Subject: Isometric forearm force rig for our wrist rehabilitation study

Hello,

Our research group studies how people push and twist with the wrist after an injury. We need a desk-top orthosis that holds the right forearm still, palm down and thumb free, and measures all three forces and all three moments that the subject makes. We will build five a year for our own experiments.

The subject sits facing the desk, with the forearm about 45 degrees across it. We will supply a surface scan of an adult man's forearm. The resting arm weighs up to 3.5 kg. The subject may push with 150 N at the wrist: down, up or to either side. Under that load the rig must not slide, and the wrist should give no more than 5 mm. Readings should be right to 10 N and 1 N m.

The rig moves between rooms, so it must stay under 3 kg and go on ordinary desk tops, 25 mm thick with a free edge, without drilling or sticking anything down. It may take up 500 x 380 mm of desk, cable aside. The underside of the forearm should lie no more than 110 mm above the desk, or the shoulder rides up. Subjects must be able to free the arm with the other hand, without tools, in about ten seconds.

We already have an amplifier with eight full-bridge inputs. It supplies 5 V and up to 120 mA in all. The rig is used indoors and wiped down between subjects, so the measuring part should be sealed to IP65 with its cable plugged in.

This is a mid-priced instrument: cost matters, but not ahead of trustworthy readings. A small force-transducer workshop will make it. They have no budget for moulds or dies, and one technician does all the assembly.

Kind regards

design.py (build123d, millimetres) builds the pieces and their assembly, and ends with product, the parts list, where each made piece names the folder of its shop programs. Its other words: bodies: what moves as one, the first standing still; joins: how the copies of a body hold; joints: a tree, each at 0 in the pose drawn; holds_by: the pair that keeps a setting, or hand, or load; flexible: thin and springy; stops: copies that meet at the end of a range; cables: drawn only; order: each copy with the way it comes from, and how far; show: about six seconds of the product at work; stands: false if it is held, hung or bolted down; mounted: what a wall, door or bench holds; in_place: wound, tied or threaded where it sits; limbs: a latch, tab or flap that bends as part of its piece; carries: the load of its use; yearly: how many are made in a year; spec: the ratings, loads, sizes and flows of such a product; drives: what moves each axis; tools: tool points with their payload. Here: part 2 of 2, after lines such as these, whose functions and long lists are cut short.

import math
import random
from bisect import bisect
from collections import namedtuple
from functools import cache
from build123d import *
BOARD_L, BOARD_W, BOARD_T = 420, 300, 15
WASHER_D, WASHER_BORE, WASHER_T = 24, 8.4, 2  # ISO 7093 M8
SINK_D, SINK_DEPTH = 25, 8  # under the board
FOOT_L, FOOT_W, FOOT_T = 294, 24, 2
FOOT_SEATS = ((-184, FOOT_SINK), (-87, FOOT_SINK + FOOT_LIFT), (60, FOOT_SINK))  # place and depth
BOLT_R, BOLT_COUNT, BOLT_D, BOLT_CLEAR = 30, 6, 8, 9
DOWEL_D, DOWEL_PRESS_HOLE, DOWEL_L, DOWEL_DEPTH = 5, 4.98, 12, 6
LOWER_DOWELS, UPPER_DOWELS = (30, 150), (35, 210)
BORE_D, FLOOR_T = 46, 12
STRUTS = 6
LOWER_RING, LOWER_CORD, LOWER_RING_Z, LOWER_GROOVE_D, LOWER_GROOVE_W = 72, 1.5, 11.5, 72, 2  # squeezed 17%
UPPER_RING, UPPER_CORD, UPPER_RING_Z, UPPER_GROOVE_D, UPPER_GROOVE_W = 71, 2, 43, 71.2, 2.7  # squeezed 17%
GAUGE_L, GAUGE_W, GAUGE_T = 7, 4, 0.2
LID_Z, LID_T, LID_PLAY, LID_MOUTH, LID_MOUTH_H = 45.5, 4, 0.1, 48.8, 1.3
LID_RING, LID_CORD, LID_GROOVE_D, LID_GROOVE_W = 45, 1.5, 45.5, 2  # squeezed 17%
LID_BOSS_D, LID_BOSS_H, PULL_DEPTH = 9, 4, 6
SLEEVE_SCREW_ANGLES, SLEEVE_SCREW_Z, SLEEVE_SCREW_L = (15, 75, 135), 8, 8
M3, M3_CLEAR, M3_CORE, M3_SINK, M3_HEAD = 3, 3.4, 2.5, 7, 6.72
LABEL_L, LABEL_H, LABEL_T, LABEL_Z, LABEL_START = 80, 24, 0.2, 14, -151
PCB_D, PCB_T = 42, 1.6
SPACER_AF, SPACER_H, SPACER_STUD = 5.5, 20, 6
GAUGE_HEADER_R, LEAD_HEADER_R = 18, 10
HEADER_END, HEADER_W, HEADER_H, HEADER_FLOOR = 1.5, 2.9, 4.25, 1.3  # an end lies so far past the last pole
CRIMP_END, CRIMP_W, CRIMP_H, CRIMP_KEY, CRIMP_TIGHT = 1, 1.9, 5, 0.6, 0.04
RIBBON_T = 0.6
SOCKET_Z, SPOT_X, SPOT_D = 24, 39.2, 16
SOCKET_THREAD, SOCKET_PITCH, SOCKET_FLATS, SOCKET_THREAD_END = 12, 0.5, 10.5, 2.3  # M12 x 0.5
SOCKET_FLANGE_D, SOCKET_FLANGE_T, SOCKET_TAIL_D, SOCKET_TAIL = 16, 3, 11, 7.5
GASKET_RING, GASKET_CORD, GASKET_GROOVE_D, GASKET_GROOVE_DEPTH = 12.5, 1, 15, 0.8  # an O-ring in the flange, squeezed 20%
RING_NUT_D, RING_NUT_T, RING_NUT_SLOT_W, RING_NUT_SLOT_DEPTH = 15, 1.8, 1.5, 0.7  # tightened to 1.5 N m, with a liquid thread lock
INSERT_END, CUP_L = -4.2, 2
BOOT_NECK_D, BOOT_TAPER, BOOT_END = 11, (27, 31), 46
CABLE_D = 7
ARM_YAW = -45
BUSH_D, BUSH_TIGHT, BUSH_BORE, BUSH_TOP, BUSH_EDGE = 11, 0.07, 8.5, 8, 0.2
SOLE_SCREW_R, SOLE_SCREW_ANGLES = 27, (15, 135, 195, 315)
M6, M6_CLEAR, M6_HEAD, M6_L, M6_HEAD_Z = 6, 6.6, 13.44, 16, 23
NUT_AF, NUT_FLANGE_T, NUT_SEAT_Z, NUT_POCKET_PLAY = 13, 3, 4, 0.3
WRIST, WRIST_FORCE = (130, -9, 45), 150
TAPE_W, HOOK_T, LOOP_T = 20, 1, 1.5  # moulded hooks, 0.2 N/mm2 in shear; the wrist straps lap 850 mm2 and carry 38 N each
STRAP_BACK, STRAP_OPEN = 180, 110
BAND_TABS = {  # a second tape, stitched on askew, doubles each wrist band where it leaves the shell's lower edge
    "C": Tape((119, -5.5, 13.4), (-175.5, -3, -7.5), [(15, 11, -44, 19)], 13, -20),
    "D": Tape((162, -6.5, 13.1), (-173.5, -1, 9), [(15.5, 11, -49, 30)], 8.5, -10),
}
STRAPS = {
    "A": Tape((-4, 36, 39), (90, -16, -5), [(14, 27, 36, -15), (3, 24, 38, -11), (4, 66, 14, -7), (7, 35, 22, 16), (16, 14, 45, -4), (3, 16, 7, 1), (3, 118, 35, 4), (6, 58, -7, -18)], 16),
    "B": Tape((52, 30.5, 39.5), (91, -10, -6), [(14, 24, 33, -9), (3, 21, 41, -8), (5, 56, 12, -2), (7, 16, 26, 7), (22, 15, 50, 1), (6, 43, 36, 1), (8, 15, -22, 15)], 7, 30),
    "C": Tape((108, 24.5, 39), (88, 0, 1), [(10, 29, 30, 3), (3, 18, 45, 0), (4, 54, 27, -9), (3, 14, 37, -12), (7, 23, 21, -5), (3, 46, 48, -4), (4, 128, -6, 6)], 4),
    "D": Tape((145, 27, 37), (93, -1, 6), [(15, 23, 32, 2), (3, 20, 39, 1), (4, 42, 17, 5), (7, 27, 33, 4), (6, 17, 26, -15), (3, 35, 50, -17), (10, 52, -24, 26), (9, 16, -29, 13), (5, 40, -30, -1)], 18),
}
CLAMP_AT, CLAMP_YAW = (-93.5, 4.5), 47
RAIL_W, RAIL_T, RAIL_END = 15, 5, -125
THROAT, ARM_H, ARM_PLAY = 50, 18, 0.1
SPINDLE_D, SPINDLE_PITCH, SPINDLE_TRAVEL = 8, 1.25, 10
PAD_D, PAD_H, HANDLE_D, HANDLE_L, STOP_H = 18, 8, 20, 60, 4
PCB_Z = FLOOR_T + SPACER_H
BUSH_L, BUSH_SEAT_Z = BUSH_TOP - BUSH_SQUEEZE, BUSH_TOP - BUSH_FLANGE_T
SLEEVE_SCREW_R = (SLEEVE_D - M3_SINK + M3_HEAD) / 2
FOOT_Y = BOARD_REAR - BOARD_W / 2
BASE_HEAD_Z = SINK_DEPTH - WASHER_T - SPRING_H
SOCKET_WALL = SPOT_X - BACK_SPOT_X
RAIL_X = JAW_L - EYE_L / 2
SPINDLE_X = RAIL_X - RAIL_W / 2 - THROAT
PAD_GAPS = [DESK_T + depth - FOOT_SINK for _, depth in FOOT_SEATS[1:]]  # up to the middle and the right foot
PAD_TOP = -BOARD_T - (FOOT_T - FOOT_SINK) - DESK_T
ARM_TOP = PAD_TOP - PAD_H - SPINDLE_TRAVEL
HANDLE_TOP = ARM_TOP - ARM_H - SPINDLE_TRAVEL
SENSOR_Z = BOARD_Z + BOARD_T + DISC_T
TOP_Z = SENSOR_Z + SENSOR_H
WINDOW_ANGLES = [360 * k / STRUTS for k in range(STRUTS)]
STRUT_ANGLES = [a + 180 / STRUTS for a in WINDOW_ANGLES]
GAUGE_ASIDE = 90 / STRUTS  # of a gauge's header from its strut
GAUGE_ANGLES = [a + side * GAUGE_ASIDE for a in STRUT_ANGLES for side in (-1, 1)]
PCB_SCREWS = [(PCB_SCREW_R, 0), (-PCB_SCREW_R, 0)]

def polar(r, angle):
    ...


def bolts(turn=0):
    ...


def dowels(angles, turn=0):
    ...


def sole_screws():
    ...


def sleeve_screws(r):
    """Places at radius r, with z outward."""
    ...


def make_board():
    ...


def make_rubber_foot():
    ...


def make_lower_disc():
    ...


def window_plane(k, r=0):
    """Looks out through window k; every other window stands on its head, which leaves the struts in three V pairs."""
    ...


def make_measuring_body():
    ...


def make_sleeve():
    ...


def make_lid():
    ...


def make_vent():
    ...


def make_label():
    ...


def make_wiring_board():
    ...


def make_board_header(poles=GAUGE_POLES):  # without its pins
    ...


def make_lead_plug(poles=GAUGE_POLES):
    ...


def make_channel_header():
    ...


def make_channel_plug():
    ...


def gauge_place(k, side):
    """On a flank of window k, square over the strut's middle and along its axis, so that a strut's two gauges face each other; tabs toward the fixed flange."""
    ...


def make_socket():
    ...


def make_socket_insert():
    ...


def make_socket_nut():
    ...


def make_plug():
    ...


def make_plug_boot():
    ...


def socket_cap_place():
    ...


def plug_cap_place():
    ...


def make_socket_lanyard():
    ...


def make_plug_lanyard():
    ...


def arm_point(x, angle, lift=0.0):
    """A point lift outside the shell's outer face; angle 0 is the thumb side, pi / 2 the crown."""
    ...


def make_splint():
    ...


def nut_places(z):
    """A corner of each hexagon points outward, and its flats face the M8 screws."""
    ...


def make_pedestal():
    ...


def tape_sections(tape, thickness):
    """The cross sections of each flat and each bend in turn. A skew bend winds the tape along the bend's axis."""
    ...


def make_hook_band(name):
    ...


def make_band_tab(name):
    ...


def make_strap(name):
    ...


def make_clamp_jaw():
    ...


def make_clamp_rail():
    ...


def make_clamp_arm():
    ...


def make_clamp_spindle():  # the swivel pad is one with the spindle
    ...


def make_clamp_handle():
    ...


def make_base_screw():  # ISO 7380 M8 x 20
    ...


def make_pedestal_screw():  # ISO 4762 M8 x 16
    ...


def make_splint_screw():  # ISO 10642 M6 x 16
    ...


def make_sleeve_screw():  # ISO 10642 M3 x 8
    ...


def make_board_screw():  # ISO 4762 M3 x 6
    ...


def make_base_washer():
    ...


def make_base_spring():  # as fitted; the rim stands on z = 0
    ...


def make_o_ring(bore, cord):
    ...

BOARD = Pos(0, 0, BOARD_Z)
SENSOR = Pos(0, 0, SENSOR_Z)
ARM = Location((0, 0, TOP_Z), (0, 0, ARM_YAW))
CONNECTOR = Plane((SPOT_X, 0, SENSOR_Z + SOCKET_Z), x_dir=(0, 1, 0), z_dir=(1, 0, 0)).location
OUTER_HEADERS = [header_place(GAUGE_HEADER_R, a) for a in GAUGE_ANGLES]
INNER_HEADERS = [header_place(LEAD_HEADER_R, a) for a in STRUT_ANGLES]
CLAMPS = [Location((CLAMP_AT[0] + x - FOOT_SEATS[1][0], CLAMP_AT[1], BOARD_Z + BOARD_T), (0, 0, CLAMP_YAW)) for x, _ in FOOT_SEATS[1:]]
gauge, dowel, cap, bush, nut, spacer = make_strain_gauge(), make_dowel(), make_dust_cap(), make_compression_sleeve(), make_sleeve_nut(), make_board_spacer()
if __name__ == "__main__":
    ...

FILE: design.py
    foot, header, lead_plug, sleeve_screw, base_spring = make_rubber_foot(), make_board_header(), make_lead_plug(), make_sleeve_screw(), make_base_spring()
    channel_header, channel_plug = make_channel_header(), make_channel_plug()
    jaw, rail, clamp_arm, spindle, handle = make_clamp_jaw(), make_clamp_rail(), make_clamp_arm(), make_clamp_spindle(), make_clamp_handle()
    washer, base_screw, pedestal_screw, splint_screw, board_screw = make_base_washer(), make_base_screw(), make_pedestal_screw(), make_splint_screw(), make_board_screw()
    assembly = Compound(children=[
        BOARD * make_board(),  # Board-1
        *[BOARD * Pos(x, FOOT_Y, depth - FOOT_T) * foot for x, depth in FOOT_SEATS],  # Rubber foot
        BOARD * Pos(0, 0, BOARD_T) * make_lower_disc(),  # Lower disc-1
        *[BOARD * Pos(x, y, SINK_DEPTH - WASHER_T) * washer for x, y in bolts()],  # Base washer
        *[BOARD * Location((x, y, SINK_DEPTH - WASHER_T), (180, 0, 0)) * base_spring for x, y in bolts()],  # Base spring
        *[BOARD * Location((x, y, BASE_HEAD_Z), (180, 0, 0)) * base_screw for x, y in bolts()],  # Base screw
        *[Pos(x, y, z - DOWEL_DEPTH) * dowel for z, pins in ((SENSOR_Z, LOWER_DOWELS), (TOP_Z, UPPER_DOWELS)) for x, y in dowels(pins)],  # Dowel
        SENSOR * make_measuring_body(),  # Measuring body-1
        *[SENSOR * gauge_place(k, side) * gauge for k in range(STRUTS) for side in (-1, 1)],  # Strain gauge
        *[SENSOR * Pos(x, y, FLOOR_T) * spacer for x, y in PCB_SCREWS],  # Board spacer
        SENSOR * Pos(0, 0, PCB_Z) * make_wiring_board(),  # Wiring board-1
        *[SENSOR * Pos(x, y, PCB_Z + PCB_T) * board_screw for x, y in PCB_SCREWS],  # Board screw
        *[SENSOR * place * header for place in OUTER_HEADERS],  # Board header
        *[SENSOR * place * Pos(0, 0, HEADER_FLOOR) * lead_plug for place in OUTER_HEADERS],  # Lead plug
        *[SENSOR * place * channel_header for place in INNER_HEADERS],  # Channel header
        *[SENSOR * place * Pos(0, 0, HEADER_FLOOR) * channel_plug for place in INNER_HEADERS],  # Channel plug
        SENSOR * Pos(0, 0, LOWER_RING_Z) * make_o_ring(LOWER_RING, LOWER_CORD),  # Lower seal-1
        SENSOR * Pos(0, 0, UPPER_RING_Z) * make_o_ring(UPPER_RING, UPPER_CORD),  # Upper seal-1
        SENSOR * make_sleeve(),  # Sleeve-1
        *[SENSOR * place * sleeve_screw for place in sleeve_screws(SLEEVE_SCREW_R)],  # Sleeve screw
        SENSOR * Pos(0, 0, LID_Z) * make_lid(),  # Lid-1
        SENSOR * Pos(0, 0, LID_Z + LID_T / 2) * make_o_ring(LID_RING, LID_CORD),  # Lid seal-1
        SENSOR * Pos(0, 0, LID_Z - LID_BOSS_H) * make_vent(),  # Vent-1
        SENSOR * Location((0, 0, LABEL_Z), (0, 0, LABEL_START)) * make_label(),  # Label-1
        CONNECTOR * Pos(0, 0, -SOCKET_WALL - GASKET_GROOVE_DEPTH / 2) * make_o_ring(GASKET_RING, GASKET_CORD),  # Socket gasket-1
        CONNECTOR * make_socket(),  # Socket-1
        CONNECTOR * make_socket_insert(),  # Socket insert-1
        CONNECTOR * make_socket_nut(),  # Socket nut-1
        CONNECTOR * make_plug(),  # Plug-1
        CONNECTOR * make_plug_boot(),  # Plug boot-1
        SENSOR * make_socket_lanyard(),  # Socket lanyard-1
        SENSOR * make_plug_lanyard(),  # Plug lanyard-1
        SENSOR * socket_cap_place() * cap,  # Socket cap-1
        SENSOR * plug_cap_place() * cap,  # Plug cap-1
        ARM * make_pedestal(),  # Pedestal-1
        *[Pos(x, y, TOP_Z + BUSH_TOP - BUSH_L) * bush for x, y in bolts()],  # Compression sleeve
        *[Pos(x, y, TOP_Z + BUSH_TOP) * pedestal_screw for x, y in bolts()],  # Pedestal screw
        *[ARM * place * nut for place in nut_places(NUT_SEAT_Z)],  # Sleeve nut
        ARM * make_splint(),  # Splint-1
        *[ARM * Pos(x, y, M6_HEAD_Z) * splint_screw for x, y in sole_screws()],  # Splint screw
        ARM * make_hook_band("A"),  # Hook band A-1
        ARM * make_strap("A"),  # Strap A-1
        ARM * make_hook_band("B"),  # Hook band B-1
        ARM * make_strap("B"),  # Strap B-1
        ARM * make_hook_band("C"),  # Hook band C-1
        ARM * make_band_tab("C"),  # Band tab C-1
        ARM * make_strap("C"),  # Strap C-1
        ARM * make_hook_band("D"),  # Hook band D-1
        ARM * make_band_tab("D"),  # Band tab D-1
        ARM * make_strap("D"),  # Strap D-1
        *[place * jaw for place in CLAMPS],  # Clamp jaw
        *[place * rail for place in CLAMPS],  # Clamp rail
        *[place * clamp_arm for place in CLAMPS],  # Clamp arm
        *[place * Pos(SPINDLE_X, 0, 0) * spindle for place in CLAMPS],  # Clamp spindle
        *[place * Pos(SPINDLE_X, 0, HANDLE_TOP) * handle for place in CLAMPS],  # Clamp handle
    ])


def copies(name, count):
    return [f"{name}-{k + 1}" for k in range(count)]


def arm_at(x, y, z):
    return list((ARM * Pos(x, y, z)).position)


def clamp_at(n, x, z):
    return list((CLAMPS[n - 1] * Pos(x, 0, z)).position)


def put(names, way, travel):
    return {"put": names, "from": list(way), "travel": travel}


def cable(d, finish, way):
    """way: points and headings, from the sensor's lower face."""
    return {"d": d, "finish": finish, "through": [["frame", list(SENSOR.position + at), list(heading)] for at, heading in way]}


def over_the_board(plug_r, angle):
    """Up between the wiring board's edge and the bore, and down into a plug."""
    r, top = (PCB_D + BORE_D) / 4, PCB_Z + PCB_T + HEADER_FLOOR + CRIMP_H
    rise, plug = Vector(*polar(r, angle), top), Vector(*polar(plug_r, angle), top)
    crest = (rise + plug) / 2 + Vector(0, 0, min((plug - rise).length / 2, 3.5))
    return [((rise.X, rise.Y, PCB_Z), UP), (rise, UP), (crest, (plug - rise).normalized()), (plug, DOWN)]


def gauge_lead(k, side):
    """From a gauge's tabs in through its own window to its own plug."""
    tab, inward = (gauge_place(k, side) * Pos(0.4 * GAUGE_L, 0, 3 * GAUGE_T)).position, -window_plane(k).z_dir
    angle = WINDOW_ANGLES[k] + side * (-1) ** k * (180 / STRUTS - GAUGE_ASIDE)
    knee = Vector(*polar(BORE_D / 2 - 3, angle), PCB_Z - 5)
    return cable(RIBBON_T, "red plastic", [(tab, inward), (knee, UP), *over_the_board(GAUGE_HEADER_R, angle)])


def bridge_lead(k):
    """From the socket's cups in through the first window, round the standoffs under the wiring board, and up behind its strut to an inner plug."""
    turn, lane = (1, k) if k < STRUTS / 2 else (-1, STRUTS - 1 - k)
    across, z, r = turn * 1.5, SOCKET_Z + 2 * (1 - lane), LEAD_HEADER_R + 3
    way = [((x, across, z), (-1, 0, 0)) for x in (SPOT_X - SOCKET_TAIL - CUP_L, BORE_D / 2 - 3)]
    way += [((*polar(r, turn * a), z), (*polar(1, turn * (a + 90)), 0)) for a in range(45, 60 * lane, 60)]
    way += [((*polar(r + 4, STRUT_ANGLES[k]), z + 1), (*polar(1, STRUT_ANGLES[k] + turn * 30), 0.3))]
    return cable(RIBBON_T, "white plastic", way + over_the_board(LEAD_HEADER_R, STRUT_ANGLES[k]))


def strap_limb(name):
    """A strap peels off its hook band and folds back over the shell."""
    root = tape_sections(STRAPS[name], LOOP_T)[6][-1].center()
    return {"name": f"strap {name}", "of": f"Strap {name}-1", "box": [[root.X - 40, -100, -60], [root.X + 40, root.Y, 100]],
            "at": arm_at(*root), "axis": list(Vector(*polar(-1, ARM_YAW))), "range": [0, STRAP_BACK]}


UP, DOWN, OUT = (0, 0, 1), (0, 0, -1), (1, 0, 0)
SOCKET = "push-pull panel socket for rear mounting, 24 poles, M12 x 0.5 with two flats, IP68, 50 V 1 A"
PLUG = "push-pull cable plug, 24 poles, 50 V 1 A, overmoulded on a shielded 7 mm cable"
BAR_CLAMP = "bar clamp 100 x 50, die-cast zinc jaws, rail 15 x 5, 1.5 kN"
GAUGES = copies("Strain gauge", len(GAUGE_ANGLES))
BOARD_HEADERS = copies("Board header", len(OUTER_HEADERS)) + copies("Channel header", len(INNER_HEADERS))
LEAD_PLUGS = copies("Lead plug", len(OUTER_HEADERS)) + copies("Channel plug", len(INNER_HEADERS))
FEET, SLEEVE_NUTS = copies("Rubber foot", len(FOOT_SEATS)), copies("Sleeve nut", len(SOLE_SCREW_ANGLES))
SPINDLE_TURNS = 360 * SPINDLE_TRAVEL / SPINDLE_PITCH
CLAMP_NUMBERS = range(1, len(CLAMPS) + 1)
CLAMP_PARTS = ["jaw", "rail", "arm", "spindle", "handle"]

product = {
    "name": "Isometric forearm force rig",
    "yearly": 5,
    "pieces": {
        "Board": {"folder": "board", "material": "plywood", "finish": "varnished birch plywood"},
        "Rubber foot": {"folder": "rubber_foot", "material": "rubber NR", "finish": "black rubber"},
        "Lower disc": {"folder": "lower_disc", "material": "acetal (POM)", "finish": "white plastic"},
        "Measuring body": {"folder": "measuring_body", "material": "aluminium 7075-T6", "finish": "aluminium"},
        "Sleeve": {"folder": "sleeve", "material": "aluminium 6061-T6", "finish": "black anodised"},
        "Lid": {"folder": "lid", "material": "aluminium 6061-T6", "finish": "aluminium"},
        "Label": {"folder": "label", "material": "PET", "finish": "#cde61e plastic", "flexible": True},
        "Wiring board": {"folder": "wiring_board", "material": "FR4", "finish": "green"},
        "Pedestal": {"folder": "pedestal", "material": "PETG", "finish": "white plastic"},
        "Compression sleeve": {"folder": "compression_sleeve", "material": "free-cutting steel 11SMnPb30", "finish": "zinc steel"},
        "Sleeve nut": {"folder": "sleeve_nut", "material": "brass C360", "finish": "brass"},
        "Splint": {"folder": "splint", "material": "PA12", "finish": "white plastic"},
        **{f"Hook band {s}": {"folder": f"hook_band_{s.lower()}", "material": "fabric", "finish": "black fabric"} for s in STRAPS},
        **{f"Band tab {s}": {"folder": f"band_tab_{s.lower()}", "material": "fabric", "finish": "#262626 fabric"} for s in BAND_TABS},
        **{f"Strap {s}": {"folder": f"strap_{s.lower()}", "material": "fabric", "finish": "#262626 fabric"} for s in STRAPS},
        "Base screw": {"bought": "ISO7380 M8x20"},
        "Base washer": {"bought": "large or penny washer ISO7093 M8, 24 x 2, zinc steel", "material": "mild steel", "finish": "zinc steel", "grams": 6.2},
        "Base spring": {"bought": "disc spring DIN 2093, 23 x 8.2 x 1, 1.7 high when free, 1240 N", "material": "spring steel 51CrV4", "finish": "phosphated, dark grey", "grams": 2.85},
        "Pedestal screw": {"bought": "ISO4762 M8x16"},
        "Splint screw": {"bought": "ISO10642 M6x16"},
        "Sleeve screw": {"bought": "ISO10642 M3x8"},
        "Board screw": {"bought": "ISO4762 M3x6"},
        "Board spacer": {"bought": "male-female hexagon standoff M3 x 20 + 6, 5.5 across flats, brass", "material": "brass", "finish": "brass", "grams": 4.45,
                         "threads": [{"male": True, "d": M3, "pitch": 0.5, "from": [0, 0, -0.75], "to": [0, 0, -SPACER_STUD]},
                                     {"male": False, "d": M3, "pitch": 0.5, "from": [0, 0, SPACER_H], "to": [0, 0, SPACER_H - SPACER_STUD]}]},
        "Board header": {"bought": "JST BM04B-SRSS-TB header, 4 poles, 1 mm pitch, keyed, 50 V 1 A", "material": "PA6", "finish": "natural white nylon", "grams": 0.08},
        "Lead plug": {"bought": "JST SHR-04V-S-B crimp plug, 4 poles, 1 mm pitch, keyed, 50 V 1 A", "material": "PBT", "finish": "white plastic", "grams": 0.07},
        "Channel header": {"bought": "JST BM05B-SRSS-TB header, 5 poles, 1 mm pitch, keyed, 50 V 1 A", "material": "PA6", "finish": "natural white nylon", "grams": 0.09},
        "Channel plug": {"bought": "JST SHR-05V-S-B crimp plug, 5 poles, 1 mm pitch, keyed, 50 V 1 A", "material": "PBT", "finish": "white plastic", "grams": 0.08},
        "Vent": {"bought": "self-adhesive pressure vent 8 x 0.3, breathing membrane on a polyester carrier, IP67", "material": "PET", "finish": "white plastic", "grams": 0.02},
        "Dowel": {"bought": "ISO2338 5x12"},
        "Lower seal": {"bought": "ORING 72x1.5", "material": "rubber NBR"},
        "Upper seal": {"bought": "ORING 71x2", "material": "silicone"},
        "Lid seal": {"bought": "ORING 45x1.5", "material": "rubber NBR"},
        "Strain gauge": {"bought": "foil strain gauge, double T-rosette full bridge, 4 x 700 ohm, 5 V", "material": "polyimide", "finish": "#d98a1c plastic", "grams": 0.01},
        "Socket": {"bought": SOCKET, "material": "brass, nickel plated", "finish": "nickel", "grams": 5.6,
                   "threads": [{"male": True, "d": SOCKET_THREAD, "pitch": SOCKET_PITCH, "from": [0, 0, SOCKET_THREAD_END], "to": [0, 0, -SOCKET_WALL / 2]}]},
        "Socket nut": {"bought": "slotted round panel nut M12x0.5, 15 wide, 1.8 thick, brass", "material": "brass", "finish": "nickel", "grams": 0.9,
                       "threads": [{"male": False, "d": SOCKET_THREAD, "pitch": SOCKET_PITCH, "from": [0, 0, 0], "to": [0, 0, RING_NUT_T]}]},
        "Socket insert": {"bought": SOCKET, "material": "PEEK", "finish": "gold", "grams": 1},  # one piece with its gold-plated contacts
        "Socket gasket": {"bought": "ORING 12.5x1", "material": "rubber NBR"},
        "Plug": {"bought": PLUG, "material": "brass, chrome plated", "finish": "#4c4a48 paint", "grams": 12},
        "Plug boot": {"bought": PLUG, "material": "TPU", "finish": "#5d606a plastic", "grams": 4},
        **{f"{end} cap": {"bought": f"protective cap for a push-pull {end.lower()}, with lanyard", "material": "aluminium", "finish": "black anodised", "grams": 1.2} for end in ("Socket", "Plug")},
        **{f"{end} lanyard": {"bought": f"protective cap for a push-pull {end.lower()}, with lanyard", "material": "nylon cord", "finish": "#303030 plastic", "grams": 0.5, "flexible": True} for end in ("Socket", "Plug")},
        "Clamp jaw": {"bought": BAR_CLAMP, "material": "zinc", "finish": "zinc", "grams": 52},
        "Clamp rail": {"bought": BAR_CLAMP, "material": "steel", "finish": "zinc steel", "grams": 83},
        "Clamp arm": {"bought": BAR_CLAMP, "material": "zinc", "finish": "zinc", "grams": 65,
                      "threads": [{"male": False, "d": SPINDLE_D, "pitch": SPINDLE_PITCH, "from": [SPINDLE_X, 0, ARM_TOP], "to": [SPINDLE_X, 0, ARM_TOP - ARM_H]}]},

        "Clamp spindle": {"bought": BAR_CLAMP, "material": "steel", "finish": "blackened steel", "grams": 39,
                          "threads": [{"male": True, "d": SPINDLE_D, "pitch": SPINDLE_PITCH, "from": [0, 0, PAD_TOP - PAD_H], "to": [0, 0, HANDLE_TOP]}]},
        "Clamp handle": {"bought": BAR_CLAMP, "material": "beech", "finish": "beech", "grams": 9},
    },
    "bodies": {"frame": [], **{f"clamp arm {n}": [f"Clamp arm-{n}"] for n in CLAMP_NUMBERS},
               **{f"clamp spindle {n}": [f"Clamp spindle-{n}", f"Clamp handle-{n}"] for n in CLAMP_NUMBERS}},
    "joins": [
        *[[foot, "Board-1", "glue"] for foot in FEET],
        *[[gauge, "Measuring body-1", "glue"] for gauge in GAUGES],
        *[[pin, "Measuring body-1", "press"] for pin in copies("Dowel", 4)],
        *[[pin, "Board-1", "press"] for pin in copies("Dowel", len(LOWER_DOWELS))],
        *[[header, "Wiring board-1", "solder"] for header in BOARD_HEADERS],
        *[[plug, header, "press"] for plug, header in zip(LEAD_PLUGS, BOARD_HEADERS)],  # friction lock
        ["Vent-1", "Lid-1", "glue"],
        *[[part, "Pedestal-1", "press"] for part in copies("Compression sleeve", BOLT_COUNT) + SLEEVE_NUTS],
        ["Label-1", "Sleeve-1", "glue"],
        ["Plug-1", "Socket-1", "snap"],
        *[[f"Clamp rail-{n}", f"Clamp jaw-{n}", "press"] for n in CLAMP_NUMBERS],
        *[[f"Clamp handle-{n}", f"Clamp spindle-{n}", "press"] for n in CLAMP_NUMBERS],
        *[[f"Hook band {s}-1", "Splint-1", "glue"] for s in STRAPS],
        *[[f"Band tab {s}-1", f"Hook band {s}-1", "sew"] for s in BAND_TABS],
        *[[f"Strap {s}-1", f"Hook band {s}-1", "sew"] for s in STRAPS],
    ],
    # The rig itself has no driven or free axis: only the clamps and the straps are worked, by hand
    "joints": [
        *[{"name": f"clamp slide {n}", "type": "slide", "on": "frame", "moves": f"clamp arm {n}", "at": clamp_at(n, RAIL_X, ARM_TOP), "axis": UP,
           "range": [RAIL_END + STOP_H - ARM_TOP + ARM_H, gap], "holds_by": [f"Clamp arm-{n}", f"Clamp rail-{n}"]} for n, gap in enumerate(PAD_GAPS, 1)],
        *[{"name": f"clamp screw {n}", "type": "screw", "on": f"clamp arm {n}", "moves": f"clamp spindle {n}", "at": clamp_at(n, SPINDLE_X, ARM_TOP), "axis": UP,
           "pitch": SPINDLE_PITCH, "range": [-SPINDLE_TURNS, SPINDLE_TURNS]} for n in CLAMP_NUMBERS],
    ],
    "stops": [
        *[{"joint": f"clamp slide {n}", "at": RAIL_END + STOP_H - ARM_TOP + ARM_H, "between": [f"Clamp arm-{n}", f"Clamp rail-{n}"]} for n in CLAMP_NUMBERS],
        *[{"joint": f"clamp slide {n}", "at": gap, "between": [f"Clamp spindle-{n}", f"Rubber foot-{n + 1}"]} for n, gap in enumerate(PAD_GAPS, 1)],  # with no desk between them
        *[{"joint": f"clamp screw {n}", "at": -SPINDLE_TURNS, "between": [f"Clamp spindle-{n}", f"Clamp arm-{n}"]} for n in CLAMP_NUMBERS],
        *[{"joint": f"clamp screw {n}", "at": SPINDLE_TURNS, "between": [f"Clamp handle-{n}", f"Clamp arm-{n}"]} for n in CLAMP_NUMBERS],
    ],
    "limbs": [strap_limb(s) for s in STRAPS],
    "drives": [],
    "tools": [{"on": "Splint-1", "at": arm_at(*WRIST), "payload_kg": 3.5}],
    # Each strut: two full bridges of 700 ohms on opposite flanks, each closed on its own foil, so that no contact lies in an arm, and each with a flat
    # four-core lead and a four-pole plug of its own. The wiring board sets the two in parallel (350 ohms): pull gives 0.5 mV/V at 50 N m, and bending between the flanks cancels.
    # A flat four-core lead with a five-pole plug goes from the wiring board to the socket; then the shielded 24-core cable to six channels of the amplifier.
    # The shield is earthed at the amplifier, and reaches the measuring body through plug, socket shell, sleeve and the sleeve's screws.
    "cables": [
        *[gauge_lead(k, side) for k in range(STRUTS) for side in (-1, 1)],
        *[bridge_lead(k) for k in range(STRUTS)],
        cable(CABLE_D, "#3c3c3e rubber", [((SPOT_X + BOOT_TAPER[1], 0, SOCKET_Z), OUT), ((SPOT_X + BOOT_END + 2, 0, SOCKET_Z), OUT),
                                          ((183, -2, 15), (1, -0.08, -0.13)), ((305, -28, -2), (1, -0.42, -0.12)), ((433, -125, -7), (1, -1.1, 0))]),
    ],
    "order": [
        {"group": "wiring", "steps": [{"put": ["Wiring board-1"]}, put(BOARD_HEADERS, UP, 10)]},
        {"group": "lid", "steps": [{"put": ["Lid-1"]}, put(["Vent-1"], DOWN, 10), {"put": ["Lid seal-1"], "in_place": "opened"}]},
        {"group": "socket", "steps": [{"put": ["Socket-1", "Socket insert-1"]}, put(["Socket gasket-1"], OUT, 12)]},
        # Each gauge comes with its own lead and plug, and the socket with its six, so that nothing is soldered inside the body. Before the lid goes in, each bridge is zeroed by its resistors.
        # Plastic and wood let the flanges warp, so the sensor is calibrated last, in the clamped rig: dead weights pull on the splint at the wrist
        # and over the sensor, each force and moment both ways, and the amplifier stores the 6 x 6 matrix.
        {"group": "sensor", "steps": [
            {"put": ["Measuring body-1"]},
            put(["Dowel-1", "Dowel-2"], DOWN, 10),  # before the gauges; a split anvil in the waist backs each flange, so that the struts never feel the press
            put(["Dowel-3", "Dowel-4"], UP, 10),
            *[put(GAUGES[2 * k:2 * k + 2], (*polar(1, a), 0), 20) for k, a in enumerate(WINDOW_ANGLES)],
            {"put": ["Lower seal-1", "Upper seal-1"], "in_place": "opened"},
            put(["Sleeve-1"], UP, 50),
            *[put([f"Sleeve screw-{k}"], (*polar(1, a), 0), 12) for k, a in enumerate(SLEEVE_SCREW_ANGLES, 1)],
            # With the gauges' leads laid aside, the socket goes down the bore and straight out through the first window, its own leads trailing. Only the nut turns
            {"put": ["@socket"], "path": [[-SPOT_X, 0, 0], [0, 0, 40]]},
            put(["Socket nut-1"], OUT, 12),
            put(copies("Board spacer", 2), UP, 45),
            put(["@wiring"], UP, 25),
            put(copies("Board screw", 2), UP, 25),
            put(LEAD_PLUGS, UP, 20),
            put(["@lid"], UP, 12),
            put(["Label-1"], (0, -1, 0), 30),
        ]},
        {"group": "pedestal", "steps": [
            {"put": ["Pedestal-1"]},
            put(copies("Compression sleeve", BOLT_COUNT), UP, 35),
            put(SLEEVE_NUTS, DOWN, 20),
        ]},
        # Tab and strap are stitched to their band while all are still loose
        *[{"group": f"tape {s}", "steps": [{"put": [f"Hook band {s}-1"]}, *[{"put": [f"Band tab {s}-1"], "in_place": "wound"}] * (s in BAND_TABS),
                                           {"put": [f"Strap {s}-1"], "in_place": "wound"}]} for s in STRAPS],
        {"put": ["Board-1"]},
        put(FEET, DOWN, 10),
        put(["Lower disc-1"], UP, 10),
        put(["@sensor"], UP, 20),
        put(copies("Base washer", BOLT_COUNT), DOWN, 10),
        put(copies("Base spring", BOLT_COUNT), DOWN, 10),
        put(copies("Base screw", BOLT_COUNT), DOWN, 30),
        put(["@pedestal"], UP, 15),
        put(copies("Pedestal screw", BOLT_COUNT), UP, 45),
        put(["Splint-1"], UP, 25),
        # The thumb-side screws go in through the open side, and the driver reaches them through the crown
        *[{"put": [name], "path": [[0, 0, 24], [*polar(-70, ARM_YAW + 90), 0]]} for name in ("Splint screw-2", "Splint screw-1")],
        put(["Splint screw-3", "Splint screw-4"], UP, 20),
        *[{"put": [f"@tape {s}"], "in_place": "threaded"} for s in STRAPS],
        put(["Socket cap-1", "Plug cap-1"], UP, 20),
        {"put": ["Socket lanyard-1"], "in_place": "tied"},
        put(["Plug-1", "Plug boot-1"], OUT, 12),
        {"put": ["Plug lanyard-1"], "in_place": "tied"},
        *[put([f"Clamp {part}-{n}" for part in CLAMP_PARTS], (*polar(1, CLAMP_YAW), 0), 80) for n in CLAMP_NUMBERS],
    ],
    "show": [
        {"move": {**{f"clamp screw {n}": -1080 for n in CLAMP_NUMBERS}, **{f"clamp slide {n}": -25 for n in CLAMP_NUMBERS},
                  **{f"strap {s}": STRAP_OPEN for s in STRAPS}}, "seconds": 1.5},
        {"move": {f"clamp slide {n}": 0 for n in CLAMP_NUMBERS}, "seconds": 0.6},
        {"move": {f"clamp screw {n}": 0 for n in CLAMP_NUMBERS}, "seconds": 1.1},
        *[{"move": {f"strap {s}": 0}, "seconds": 0.7} for s in STRAPS],
    ],
    "carries": [{"on": ["Splint-1"], "newtons": WRIST_FORCE}],
    "stands": False,
    # At a friction of 0.7, and with both clamps at only half of their 1.5 kN, the feet hold about twice the 150 N at the wrist, 30 degrees upward.
    "mounted": [*FEET, *copies("Clamp jaw", len(CLAMPS))],
    "spec": {
        "grams": 2700,
        "volts": 5,
        "ip": 65,  # the sensor, plugged in; the board is varnished wood
        "loads": [{"on": "Splint-1", "newtons": WRIST_FORCE, "way": way, "at": arm_at(*arm_point(WRIST[0], math.radians(angle)))}
                  for angle, way in ((-90, DOWN), (70, UP), (0, (*polar(1, ARM_YAW + 90), 0)), (0, (*polar(1, ARM_YAW - 90), 0)))],
    },
}
